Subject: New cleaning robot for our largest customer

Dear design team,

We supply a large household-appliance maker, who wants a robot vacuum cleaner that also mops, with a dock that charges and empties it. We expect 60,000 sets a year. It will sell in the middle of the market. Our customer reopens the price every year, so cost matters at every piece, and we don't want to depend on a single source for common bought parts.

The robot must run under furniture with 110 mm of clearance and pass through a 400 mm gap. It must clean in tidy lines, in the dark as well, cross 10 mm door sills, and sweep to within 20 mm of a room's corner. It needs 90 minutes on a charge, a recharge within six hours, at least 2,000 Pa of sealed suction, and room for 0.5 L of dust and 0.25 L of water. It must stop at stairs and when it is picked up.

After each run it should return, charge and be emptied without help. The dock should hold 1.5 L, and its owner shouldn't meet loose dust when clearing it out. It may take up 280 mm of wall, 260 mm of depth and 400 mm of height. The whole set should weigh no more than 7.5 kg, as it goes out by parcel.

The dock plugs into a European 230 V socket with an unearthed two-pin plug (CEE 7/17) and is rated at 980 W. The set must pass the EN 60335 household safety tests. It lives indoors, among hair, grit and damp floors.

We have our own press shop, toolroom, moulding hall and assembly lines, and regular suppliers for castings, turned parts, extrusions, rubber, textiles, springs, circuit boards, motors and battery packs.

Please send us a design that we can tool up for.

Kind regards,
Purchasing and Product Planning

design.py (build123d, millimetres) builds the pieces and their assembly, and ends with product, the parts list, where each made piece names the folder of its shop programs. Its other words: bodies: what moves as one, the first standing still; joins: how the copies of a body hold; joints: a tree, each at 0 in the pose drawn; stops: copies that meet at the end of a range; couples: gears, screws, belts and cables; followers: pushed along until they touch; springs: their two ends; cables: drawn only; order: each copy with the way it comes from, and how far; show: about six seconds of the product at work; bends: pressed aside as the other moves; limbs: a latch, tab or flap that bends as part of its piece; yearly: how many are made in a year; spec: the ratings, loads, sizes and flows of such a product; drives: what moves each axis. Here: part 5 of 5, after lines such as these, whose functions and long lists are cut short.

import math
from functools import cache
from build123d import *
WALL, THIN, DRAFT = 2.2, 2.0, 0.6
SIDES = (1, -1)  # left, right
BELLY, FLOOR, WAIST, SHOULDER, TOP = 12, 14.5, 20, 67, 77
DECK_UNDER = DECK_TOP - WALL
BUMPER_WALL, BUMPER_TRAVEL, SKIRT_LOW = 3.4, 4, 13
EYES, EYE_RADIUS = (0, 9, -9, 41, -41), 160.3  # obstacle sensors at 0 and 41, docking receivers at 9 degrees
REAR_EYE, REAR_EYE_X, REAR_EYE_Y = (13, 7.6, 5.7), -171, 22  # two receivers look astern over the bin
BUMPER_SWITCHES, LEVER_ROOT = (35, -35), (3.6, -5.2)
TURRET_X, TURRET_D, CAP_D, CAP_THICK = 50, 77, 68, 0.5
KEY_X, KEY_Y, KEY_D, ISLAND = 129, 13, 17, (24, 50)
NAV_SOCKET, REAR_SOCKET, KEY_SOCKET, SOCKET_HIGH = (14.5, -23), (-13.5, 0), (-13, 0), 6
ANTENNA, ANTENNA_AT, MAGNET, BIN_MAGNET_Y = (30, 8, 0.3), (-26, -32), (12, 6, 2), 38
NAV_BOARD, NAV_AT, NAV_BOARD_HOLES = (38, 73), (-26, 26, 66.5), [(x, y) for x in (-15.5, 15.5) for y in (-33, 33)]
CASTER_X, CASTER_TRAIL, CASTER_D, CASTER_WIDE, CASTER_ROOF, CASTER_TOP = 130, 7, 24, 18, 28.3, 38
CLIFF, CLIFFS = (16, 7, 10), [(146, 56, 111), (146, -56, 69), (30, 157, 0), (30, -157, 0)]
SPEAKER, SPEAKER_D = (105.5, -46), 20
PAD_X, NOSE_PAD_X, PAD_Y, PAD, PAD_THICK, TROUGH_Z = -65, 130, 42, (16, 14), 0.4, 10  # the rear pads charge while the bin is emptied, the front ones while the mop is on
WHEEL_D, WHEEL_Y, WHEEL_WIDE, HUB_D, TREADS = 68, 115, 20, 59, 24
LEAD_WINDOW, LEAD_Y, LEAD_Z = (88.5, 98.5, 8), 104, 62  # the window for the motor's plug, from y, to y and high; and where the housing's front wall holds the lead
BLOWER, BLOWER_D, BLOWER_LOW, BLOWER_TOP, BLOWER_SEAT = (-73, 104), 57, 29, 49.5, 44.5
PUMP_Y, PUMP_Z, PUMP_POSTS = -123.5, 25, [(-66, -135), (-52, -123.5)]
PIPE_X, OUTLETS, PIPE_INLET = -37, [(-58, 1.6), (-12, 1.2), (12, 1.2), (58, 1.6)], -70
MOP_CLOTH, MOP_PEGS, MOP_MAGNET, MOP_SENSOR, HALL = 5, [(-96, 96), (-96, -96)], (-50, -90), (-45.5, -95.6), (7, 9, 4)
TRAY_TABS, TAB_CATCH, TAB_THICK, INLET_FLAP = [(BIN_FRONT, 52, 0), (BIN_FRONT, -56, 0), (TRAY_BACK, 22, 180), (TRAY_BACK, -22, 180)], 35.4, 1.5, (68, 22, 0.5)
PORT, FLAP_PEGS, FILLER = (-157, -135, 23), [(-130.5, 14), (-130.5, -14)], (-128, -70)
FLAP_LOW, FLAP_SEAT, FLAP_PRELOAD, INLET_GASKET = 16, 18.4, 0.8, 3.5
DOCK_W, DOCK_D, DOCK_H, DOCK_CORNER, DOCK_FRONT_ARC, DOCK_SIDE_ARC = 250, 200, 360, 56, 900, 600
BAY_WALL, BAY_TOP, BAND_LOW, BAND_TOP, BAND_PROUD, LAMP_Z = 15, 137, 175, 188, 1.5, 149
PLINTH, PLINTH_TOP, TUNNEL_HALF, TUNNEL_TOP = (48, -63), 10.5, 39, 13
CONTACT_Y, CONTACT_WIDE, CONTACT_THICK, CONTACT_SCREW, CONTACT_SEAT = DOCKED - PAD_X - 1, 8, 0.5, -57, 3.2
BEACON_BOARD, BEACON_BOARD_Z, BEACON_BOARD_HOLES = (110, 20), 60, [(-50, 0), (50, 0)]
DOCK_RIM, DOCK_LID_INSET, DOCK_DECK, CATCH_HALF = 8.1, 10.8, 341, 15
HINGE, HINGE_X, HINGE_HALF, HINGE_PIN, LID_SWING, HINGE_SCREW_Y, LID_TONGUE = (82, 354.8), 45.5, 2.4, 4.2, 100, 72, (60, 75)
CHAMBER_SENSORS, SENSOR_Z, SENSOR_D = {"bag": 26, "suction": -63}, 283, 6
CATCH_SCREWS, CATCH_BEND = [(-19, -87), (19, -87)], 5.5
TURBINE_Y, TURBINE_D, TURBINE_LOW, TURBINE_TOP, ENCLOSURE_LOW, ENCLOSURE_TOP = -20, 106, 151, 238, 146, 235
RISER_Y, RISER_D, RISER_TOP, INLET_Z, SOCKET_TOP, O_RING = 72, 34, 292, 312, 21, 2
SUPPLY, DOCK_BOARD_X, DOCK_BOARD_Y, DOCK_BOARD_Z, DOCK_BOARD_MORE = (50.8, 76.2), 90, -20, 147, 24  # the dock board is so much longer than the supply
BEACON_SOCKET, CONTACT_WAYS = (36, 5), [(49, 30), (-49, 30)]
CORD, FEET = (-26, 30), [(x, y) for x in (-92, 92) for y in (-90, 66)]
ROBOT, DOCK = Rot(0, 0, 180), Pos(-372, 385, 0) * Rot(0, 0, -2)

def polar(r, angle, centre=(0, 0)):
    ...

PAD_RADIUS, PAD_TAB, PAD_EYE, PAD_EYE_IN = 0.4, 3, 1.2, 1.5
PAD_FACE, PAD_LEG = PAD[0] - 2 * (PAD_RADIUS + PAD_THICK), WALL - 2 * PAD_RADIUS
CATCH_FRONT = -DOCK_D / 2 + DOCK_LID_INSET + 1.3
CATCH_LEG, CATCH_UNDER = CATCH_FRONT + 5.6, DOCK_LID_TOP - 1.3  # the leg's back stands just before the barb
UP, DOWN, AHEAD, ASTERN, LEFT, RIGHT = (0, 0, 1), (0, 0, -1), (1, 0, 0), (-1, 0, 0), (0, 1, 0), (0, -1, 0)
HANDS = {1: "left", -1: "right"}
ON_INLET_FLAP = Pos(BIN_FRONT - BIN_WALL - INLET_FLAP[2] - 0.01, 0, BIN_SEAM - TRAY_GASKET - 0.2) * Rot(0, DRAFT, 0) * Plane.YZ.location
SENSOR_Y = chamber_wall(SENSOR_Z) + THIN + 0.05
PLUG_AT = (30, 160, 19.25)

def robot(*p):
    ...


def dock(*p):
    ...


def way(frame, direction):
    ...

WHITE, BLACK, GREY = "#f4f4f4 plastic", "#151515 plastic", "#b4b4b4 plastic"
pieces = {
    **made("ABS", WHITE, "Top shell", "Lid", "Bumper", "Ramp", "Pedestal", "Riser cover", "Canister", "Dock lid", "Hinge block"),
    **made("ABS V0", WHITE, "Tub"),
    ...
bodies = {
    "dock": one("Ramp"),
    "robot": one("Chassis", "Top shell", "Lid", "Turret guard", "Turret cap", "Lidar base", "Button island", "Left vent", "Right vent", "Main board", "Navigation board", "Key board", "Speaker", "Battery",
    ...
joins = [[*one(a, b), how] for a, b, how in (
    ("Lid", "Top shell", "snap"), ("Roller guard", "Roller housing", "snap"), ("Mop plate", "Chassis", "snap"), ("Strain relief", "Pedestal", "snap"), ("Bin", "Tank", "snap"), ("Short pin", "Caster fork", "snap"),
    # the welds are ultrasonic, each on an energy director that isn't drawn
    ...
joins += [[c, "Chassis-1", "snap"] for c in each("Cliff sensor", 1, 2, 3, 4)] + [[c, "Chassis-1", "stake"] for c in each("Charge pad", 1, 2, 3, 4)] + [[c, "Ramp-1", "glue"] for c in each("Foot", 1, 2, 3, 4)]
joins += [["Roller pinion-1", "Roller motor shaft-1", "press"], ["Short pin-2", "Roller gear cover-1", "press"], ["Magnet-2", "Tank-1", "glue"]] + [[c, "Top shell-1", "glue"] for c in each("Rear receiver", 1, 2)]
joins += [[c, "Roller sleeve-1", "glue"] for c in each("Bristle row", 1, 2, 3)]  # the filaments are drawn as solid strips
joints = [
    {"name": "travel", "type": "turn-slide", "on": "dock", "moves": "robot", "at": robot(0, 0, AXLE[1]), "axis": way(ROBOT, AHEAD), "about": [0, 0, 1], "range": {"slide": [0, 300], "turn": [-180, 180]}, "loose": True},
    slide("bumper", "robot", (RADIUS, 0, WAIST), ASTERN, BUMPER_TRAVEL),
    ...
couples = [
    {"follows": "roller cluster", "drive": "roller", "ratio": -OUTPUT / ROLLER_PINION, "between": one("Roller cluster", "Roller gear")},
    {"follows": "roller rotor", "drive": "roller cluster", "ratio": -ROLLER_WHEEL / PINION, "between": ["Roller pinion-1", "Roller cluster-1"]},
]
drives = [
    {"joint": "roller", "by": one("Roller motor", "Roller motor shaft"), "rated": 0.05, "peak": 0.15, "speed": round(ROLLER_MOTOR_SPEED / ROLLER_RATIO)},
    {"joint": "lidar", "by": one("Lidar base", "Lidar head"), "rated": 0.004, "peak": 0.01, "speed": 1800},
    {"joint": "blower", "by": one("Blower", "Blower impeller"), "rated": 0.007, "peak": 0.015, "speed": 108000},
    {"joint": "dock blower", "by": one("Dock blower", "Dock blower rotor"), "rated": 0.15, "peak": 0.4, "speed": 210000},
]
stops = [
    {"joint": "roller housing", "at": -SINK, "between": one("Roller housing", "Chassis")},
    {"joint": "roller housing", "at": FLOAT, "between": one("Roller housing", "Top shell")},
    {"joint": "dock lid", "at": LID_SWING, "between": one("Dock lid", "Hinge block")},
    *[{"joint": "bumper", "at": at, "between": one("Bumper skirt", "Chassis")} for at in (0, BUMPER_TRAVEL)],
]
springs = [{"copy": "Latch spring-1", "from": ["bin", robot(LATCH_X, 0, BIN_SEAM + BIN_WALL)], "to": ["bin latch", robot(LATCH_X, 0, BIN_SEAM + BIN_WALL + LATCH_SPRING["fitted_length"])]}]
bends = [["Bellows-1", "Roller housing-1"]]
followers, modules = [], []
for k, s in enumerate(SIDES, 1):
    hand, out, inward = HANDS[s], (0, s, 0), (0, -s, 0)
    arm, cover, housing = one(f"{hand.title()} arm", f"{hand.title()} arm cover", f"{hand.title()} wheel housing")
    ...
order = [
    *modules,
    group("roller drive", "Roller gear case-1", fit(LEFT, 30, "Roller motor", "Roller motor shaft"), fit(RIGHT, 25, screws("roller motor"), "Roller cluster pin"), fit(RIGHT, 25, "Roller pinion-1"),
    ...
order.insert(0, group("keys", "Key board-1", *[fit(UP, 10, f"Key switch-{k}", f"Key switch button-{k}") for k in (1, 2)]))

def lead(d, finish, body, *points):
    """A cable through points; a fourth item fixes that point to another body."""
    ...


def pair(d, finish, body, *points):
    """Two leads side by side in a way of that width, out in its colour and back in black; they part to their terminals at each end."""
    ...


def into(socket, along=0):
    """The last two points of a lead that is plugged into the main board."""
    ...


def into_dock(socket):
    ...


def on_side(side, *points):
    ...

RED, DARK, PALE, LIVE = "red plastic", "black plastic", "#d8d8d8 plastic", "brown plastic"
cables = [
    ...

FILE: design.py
    *[lead(1.4, finish, "robot", (PAD_X + PAD_FACE / 2 - PAD_EYE_IN, s * PAD_Y, 12.9), (-62 + 2 * s, s * PAD_Y + 7, 13.7), (-62 + 2 * s, s * PAD_Y + 15, 13.3), (-62 + 2 * s, 63, 13.3), (-61.5 + 2 * s, 71, 13.4), (-56 + s, 77 - s, 18), (-44 + s, 74 - s, 28), (-32, 69 - s, 46), (-10, 58 - s, 56),
           (20, 52, 62.5 + s), (55, 53, 63.3 + 0.8 * s), (84, 43.5, 63.3 + 0.8 * s), (96, 35 + s, 63), *into("pads", s)) for s, finish in zip(SIDES, (RED, DARK))],
    *pair(2.4, PALE, "robot", (NAV_AT[0] + NAV_SOCKET[0], NAV_AT[1] - NAV_SOCKET[1], 62.8), (-4, 49, 62.8), (3, 55, 64), (3, 70, 64), (10, 77, 64), (18, 70, 64), (19, 57, 64), (27, 50, 60), (46, 50.3, 60), (72, 46, 60), (86, 37, 61), (95, 19, 64), *into("navigation")),
    *pair(2.4, PALE, "robot", (TURRET_X + 41, 0, 61), (94, 0, 62), (99, -1, 62), *into("lidar")),
    # the loops of the key lead and the navigation lead let the top shell stand 120 above the chassis while they are plugged in
    *pair(2, PALE, "robot", (KEY_X + KEY_SOCKET[0], 0, 63.7), (110, 0, 63.7), (106, 8, 63.5), (110, 21, 63), (122, 26, 62.5), (133, 19, 62.5), (137, 0, 62.5), (133, -19, 62.5), (122, -26, 62.5), (108, -22, 63), *into("keys")),
    *[lead(1.4, finish, "robot", (NOSE_PAD_X + PAD_FACE / 2 - PAD_EYE_IN, s * PAD_Y, 12.9), (139, s * PAD_Y, 20), (147, s * 41, 30), (151, s * 41, 47), (150, s * 40, 59), *over, *into("nose pads", -s))
      for s, finish, over in ((1, DARK, [(140, 48, 63)]), (-1, RED, [(147, -25, 62), (146, 20, 63), (138, 50, 64.5)]))],  # crossed, so that the poles are the same either way round
    *pair(1.8, PALE, "robot", (*MOP_SENSOR, FLOOR + HALL[2]), (-45.5, -97, 25), (-42.5, -103, 33), (-42, -106, 48), (-42, -100, 63), (-37, -78, 69.5), (0, -67, 68.5), (30, -60, 64), (60, -58, 63), (86, -52, 65), (122, -52, 64), *into("mop")),
    lead(1.1, DARK, "robot", (-20, 2, 62), (-20, -6, 61.5), (-21, -14, 63), (-24, -22, 69), (ANTENNA_AT[0], ANTENNA_AT[1] + 3, DECK_UNDER - 0.8)),

    *pair(2.4, RED, "robot", (-18, -39.3, 55, "roller housing"), (-15, -36, 58, "roller housing"), (0, -38, 63), (25, -49, 62), (46, -52, 60), (80, -45, 61), (96, -36, 64), *into("roller")),
    *pair(2, RED, "robot", (-58, PUMP_Y, 30), (-51, PUMP_Y, 33), (-43, -116, 46), (-43, -100, 61), (-38, -78, 68), (0, -65, 67), (30, -58, 62), (60, -56, 60), (84, -50, 62), (96, -44, 64), *into("pump")),
    *pair(1.8, RED, "robot", (*SPEAKER, FLOOR + 5), (104, -47, 25), (98, -51, 37), (94, -53, 52), (97, -53, 61), *into("speaker")),
    *pair(1.8, PALE, "robot", (EYE_RADIUS - 4.5, 0, 41), (153.8, 0, 44), (153.3, 2, 55), (150, 7, 61), *into("nose")),
    lead(5, "clear", "robot", (-92, PUMP_Y, PUMP_Z + 10), (-92, PUMP_Y, 41), (-78, -123, 53), (-56, -118, 48), (-48, -104, 41), (-47, -88, 38), (-43, -75, 33), (PIPE_X, PIPE_INLET, 26), (PIPE_X, PIPE_INLET, 21)),
    lead(6, WHITE, "dock", (PLUG_AT[0] - 62, *PLUG_AT[1:]), (-45, 160, 17), (-62, 148, 8), (-52, 128, 14), (-30, 117, 28), (CORD[0], 108, CORD[1]), (CORD[0], 100, CORD[1]), (CORD[0], 90, CORD[1]), (CORD[0] - 0.5, 82, CORD[1] + 1), (-32, 68, 44), (-43, 54, 80), (-50, 51, 128),
         (-53, 51, 146), (-64, 52, 172), (-88, 42, 176), *into_dock("mains")),
    *pair(4.4, LIVE, "dock", *into_dock("supply")[::-1], (-72, 40, 182), (-40, 46, 188), (0, 47, 188), (40, 44, 186), (80, 24, 176), (DOCK_BOARD_X, 13.5, 163), (DOCK_BOARD_X, 13.5, DOCK_BOARD_Z + 11)),
    *pair(4, LIVE, "dock", *into_dock("blower")[::-1], (-63, 18, 164), (-56, 17, 152), (-50, -4, 142.8), (-39, -18, 142.6), (-31, -20, 147), (-33, -20, 155), (-42, -20, 162), (-43, -20, TURBINE_LOW + 16)),
    *pair(2.6, RED, "dock", (DOCK_BOARD_X, -53.5, DOCK_BOARD_Z + 11), (DOCK_BOARD_X, -53.5, 163), (66, -72, 174), (0, -87, 174), (-66, -72, 174), (-95, -58, 168), *into_dock("24 V")),
    *pair(1.8, PALE, "dock", (0, 8.1 - DOCK_D / 2, LAMP_Z), (-2, -88, LAMP_Z), (-15, -85, 151), (-48, -78, 158), (-69, -60, 164), *into_dock("lamp")),
    *pair(2.4, PALE, "dock", (BEACON_SOCKET[0], 26, BEACON_BOARD_Z + BEACON_SOCKET[1]), (36, 26, 71), (36, 32, 76), (36, 40, 76), (40, 48, 90), (44, 51, 130), (46, 48, 146), (60, 10, 158), (61.7, -25, 160), (46, -68, 163), (0, -84, 164),
         (-56, -72, 167), (-79, -58, 167), *into_dock("beacon")),
    *[lead(1.4, finish, "dock", (s * 43, CONTACT_SCREW + 3.5, 2.1), (s * 45, -50, 2), (s * 50, -43, 2.2), (s * 50, 5, 2.2), (s * 49.5, 22, 2), (*CONTACT_WAYS[s < 0], 4.5), (s * 47, 38, 15), (s * 42, 46, 32), (50 + 2 * s, 48, 70), (54 + s, 51, 130),
           (55 + s, 47, 147), (61, 10, 166 + s), (62, -25, 168 + s), (47, -69, 169 + s), (0, -85, 169 + s), (-60, -73, 170 + s), (-87, -58, 168 + s), *into_dock("contacts")) for s, finish in zip(SIDES, (RED, DARK))],
    *[wire for x, first in zip(CHAMBER_SENSORS.values(), ([(25, 60, 255), (13, 51, 241), (-20, 50, 241), (-60, 52, 238)], [(-70, 58, 250)]))
      for wire in pair(1.8, PALE, "dock", (x, SENSOR_Y + 5, SENSOR_Z), (x, SENSOR_Y + 11, SENSOR_Z - 3), *first, (-100, 30, 215), (-110, -20, 185), (-111, -38, 168), *into_dock("sensors"))],
]
for s in SIDES:
    wheel, front, arm = f"{HANDS[s]} wheel", f"{HANDS[s]} front", f"{HANDS[s]} arm"
    channel = [(0, 95, 69), (22, 88, 69), (36, 77, 67), (80, 75, 65), (95, 74, 64)]
    loop = [(68, 90.5, 55.5, arm), (59.5, 94, 65), (60.5, 100, 67), (67, LEAD_Y, 64.5)]  # slack for the wheel's drop: it stands free over the motor, held only by the plug and the slit
    slit = [(x, LEAD_Y, LEAD_Z) for x in (75, 77.5, 80)]
    cables += [
        *pair(2.8, RED, "robot", *on_side(s, (70.5, 91, 51, arm), *loop, *slit, (89, 100, 62.5), (94, 90, 63), (98, 80, 63)), *into(wheel, 5 * s)),
        *pair(1.6, RED, "robot", *on_side(s, (30, 143, 59.4), (29, 144.5, 57.9), (23, 146, 58), (12, 144.5, 59.5), (-8, 143.5, 60), (-24, 141, 57), (-30, 134, 56.5), (-31, 125, 60), (-29.5, 112, 63), (-28, 102, 63), (-22, 95, 67), *channel), *into(wheel, -3 * s)),
        *pair(1.8, PALE, "robot", *on_side(s, (*CLIFFS[2][:2], FLOOR + 14), (29, 157, 35), (14, 156, 51), (-15, 153.2, 58), (-30, 152.5, 58), (-40.5, 150.2, 58), (-42, 132, 58), (-41.5, 108, 63), (-35, 97, 69),
                                          *[(x, y + 2.2, z) for x, y, z in channel], (108, 66, 64)), *into(f"{HANDS[s]} side")),
        *pair(1.8, PALE, "robot", (REAR_EYE_X + REAR_EYE[0], s * REAR_EYE_Y, 69.3), (-145, s * REAR_EYE_Y, 69.3), (-100, 13 + s * 12, 69.3), (-58, NAV_AT[1] + s, 69), (NAV_AT[0] + REAR_SOCKET[0] - 2, NAV_AT[1] + s, 68.8)),
        *pair(2, RED, "robot", *on_side(s, (104.2, 92.8, FLOOR + 33.5), (104.5, 92.5, 54), (111, 85, 62)), *into(f"{HANDS[s]} brush")),
        *pair(1.8, PALE, "robot", *on_side(s, (*CLIFFS[0][:2], FLOOR + 14), (146.3, 55, 35), (147, 52, 47), (146, 45, 57), (143, 36, 62)), *into(front)),
        *pair(1.8, PALE, "robot", *on_side(s, (*polar(EYE_RADIUS - 4.5, EYES[1]), 41), (152.3, 24.3, 44), (152, 25, 55), (147, 27, 61.5)), *into(front, -4 * s)),
        *pair(1.8, PALE, "robot", *on_side(s, (*polar(EYE_RADIUS - 4.5, EYES[3]), 41), (116.2, 101, 45), (122, 90, 57), (136, 58, 62), (140, 40, 63)), *into(front, 2 * s)),
        *pair(1.6, RED, "robot", *on_side(s, (*polar(EYE_RADIUS - 4.5, BUMPER_SWITCHES[0]), 41), (126, 88, 45), (129, 78, 56), (139, 54, 59), (141.5, 41, 61)), *into(front, 4 * s)),
    ]

TURN_ON_SPOT = 2 * WHEEL_Y / WHEEL_D  # wheel degrees for one degree of the robot
ROLL_OUT = 360 / (math.pi * WHEEL_D)  # wheel degrees for one millimetre


def cleaning(seconds, ahead, turn):
    """Where the drives stand after so long, so far ahead and turned so far to the left."""
    return {"travel.slide": ahead, "travel.turn": turn, "left wheel": round(ahead * ROLL_OUT - turn * TURN_ON_SPOT), "right wheel": round(ahead * ROLL_OUT + turn * TURN_ON_SPOT),
            "caster roller": round(ahead * 360 / (math.pi * CASTER_D)), "left brush": 360 * seconds, "right brush": 360 * seconds, "roller": 720 * seconds, "lidar": 540 * seconds, "blower": 1080 * seconds}


product = {
    "name": "Lidar robot vacuum and mop with self-emptying dock",
    "yearly": 60000,
    "pieces": pieces,
    "bodies": bodies,
    "joins": joins,
    "joints": joints,
    "couples": couples,
    "drives": drives,
    "stops": stops,
    "springs": springs,
    "followers": followers,
    "bends": bends,
    "limbs": [
        {"name": "lid catch", "of": "Lid catch-1", "box": [[-CATCH_HALF - 0.2, CATCH_FRONT - 1, DOCK_DECK + THIN + 0.5], [CATCH_HALF + 0.2, CATCH_LEG + 3, DOCK_H + 4]],
         "at": dock(0, CATCH_LEG - 1, DOCK_DECK + THIN + 0.5), "axis": way(DOCK, AHEAD), "range": [0, CATCH_BEND]},
        {"name": "emptying flap", "of": "Emptying flap-1", "box": [[PORT[0] - 3, -PORT[2] - 3, FLAP_LOW - 1], [PORT[1] + 1, PORT[2] + 3, FLAP_SEAT + 2]],
         "at": robot(PORT[1] + 1, 0, FLAP_LOW), "axis": way(ROBOT, RIGHT), "range": [0, 28]},
        {"name": "inlet flap", "of": "Inlet flap-1", "box": [[-INLET_FLAP[0], -INLET_FLAP[1] - 1, -1], [INLET_FLAP[0], -3.3, 2]],
         "at": list((ROBOT * ON_INLET_FLAP * Pos(0, -3.3, 0)).position), "axis": way(ROBOT, LEFT), "range": [0, 70]},
    ],
    "cables": cables,
    "order": order,
    "show": [
        {"move": cleaning(2, 220, 0), "seconds": 2, "steady": True},
        {"move": cleaning(4, 220, 80), "seconds": 2, "steady": True},
        {"move": {"bumper": BUMPER_TRAVEL, "lid catch": CATCH_BEND, "dock blower": 720}, "seconds": 0.4},
        {"move": {"bumper": 0, "dock lid": LID_SWING}, "seconds": 1.6},
    ],
    "spec": {"grams": 6500, "volts": 230, "watts": 980, "flows": [
        {"of": "air", "in": robot(-19, 0, 37), "out": robot(-66, 140, BLOWER_LOW + 8), "open": {"inlet flap": 70}, "bore": 10},
        {"of": "air", "in": dock(0, -16, TUNNEL_TOP - 4), "out": dock(0, 30, INLET_Z), "bore": 8}]},
}
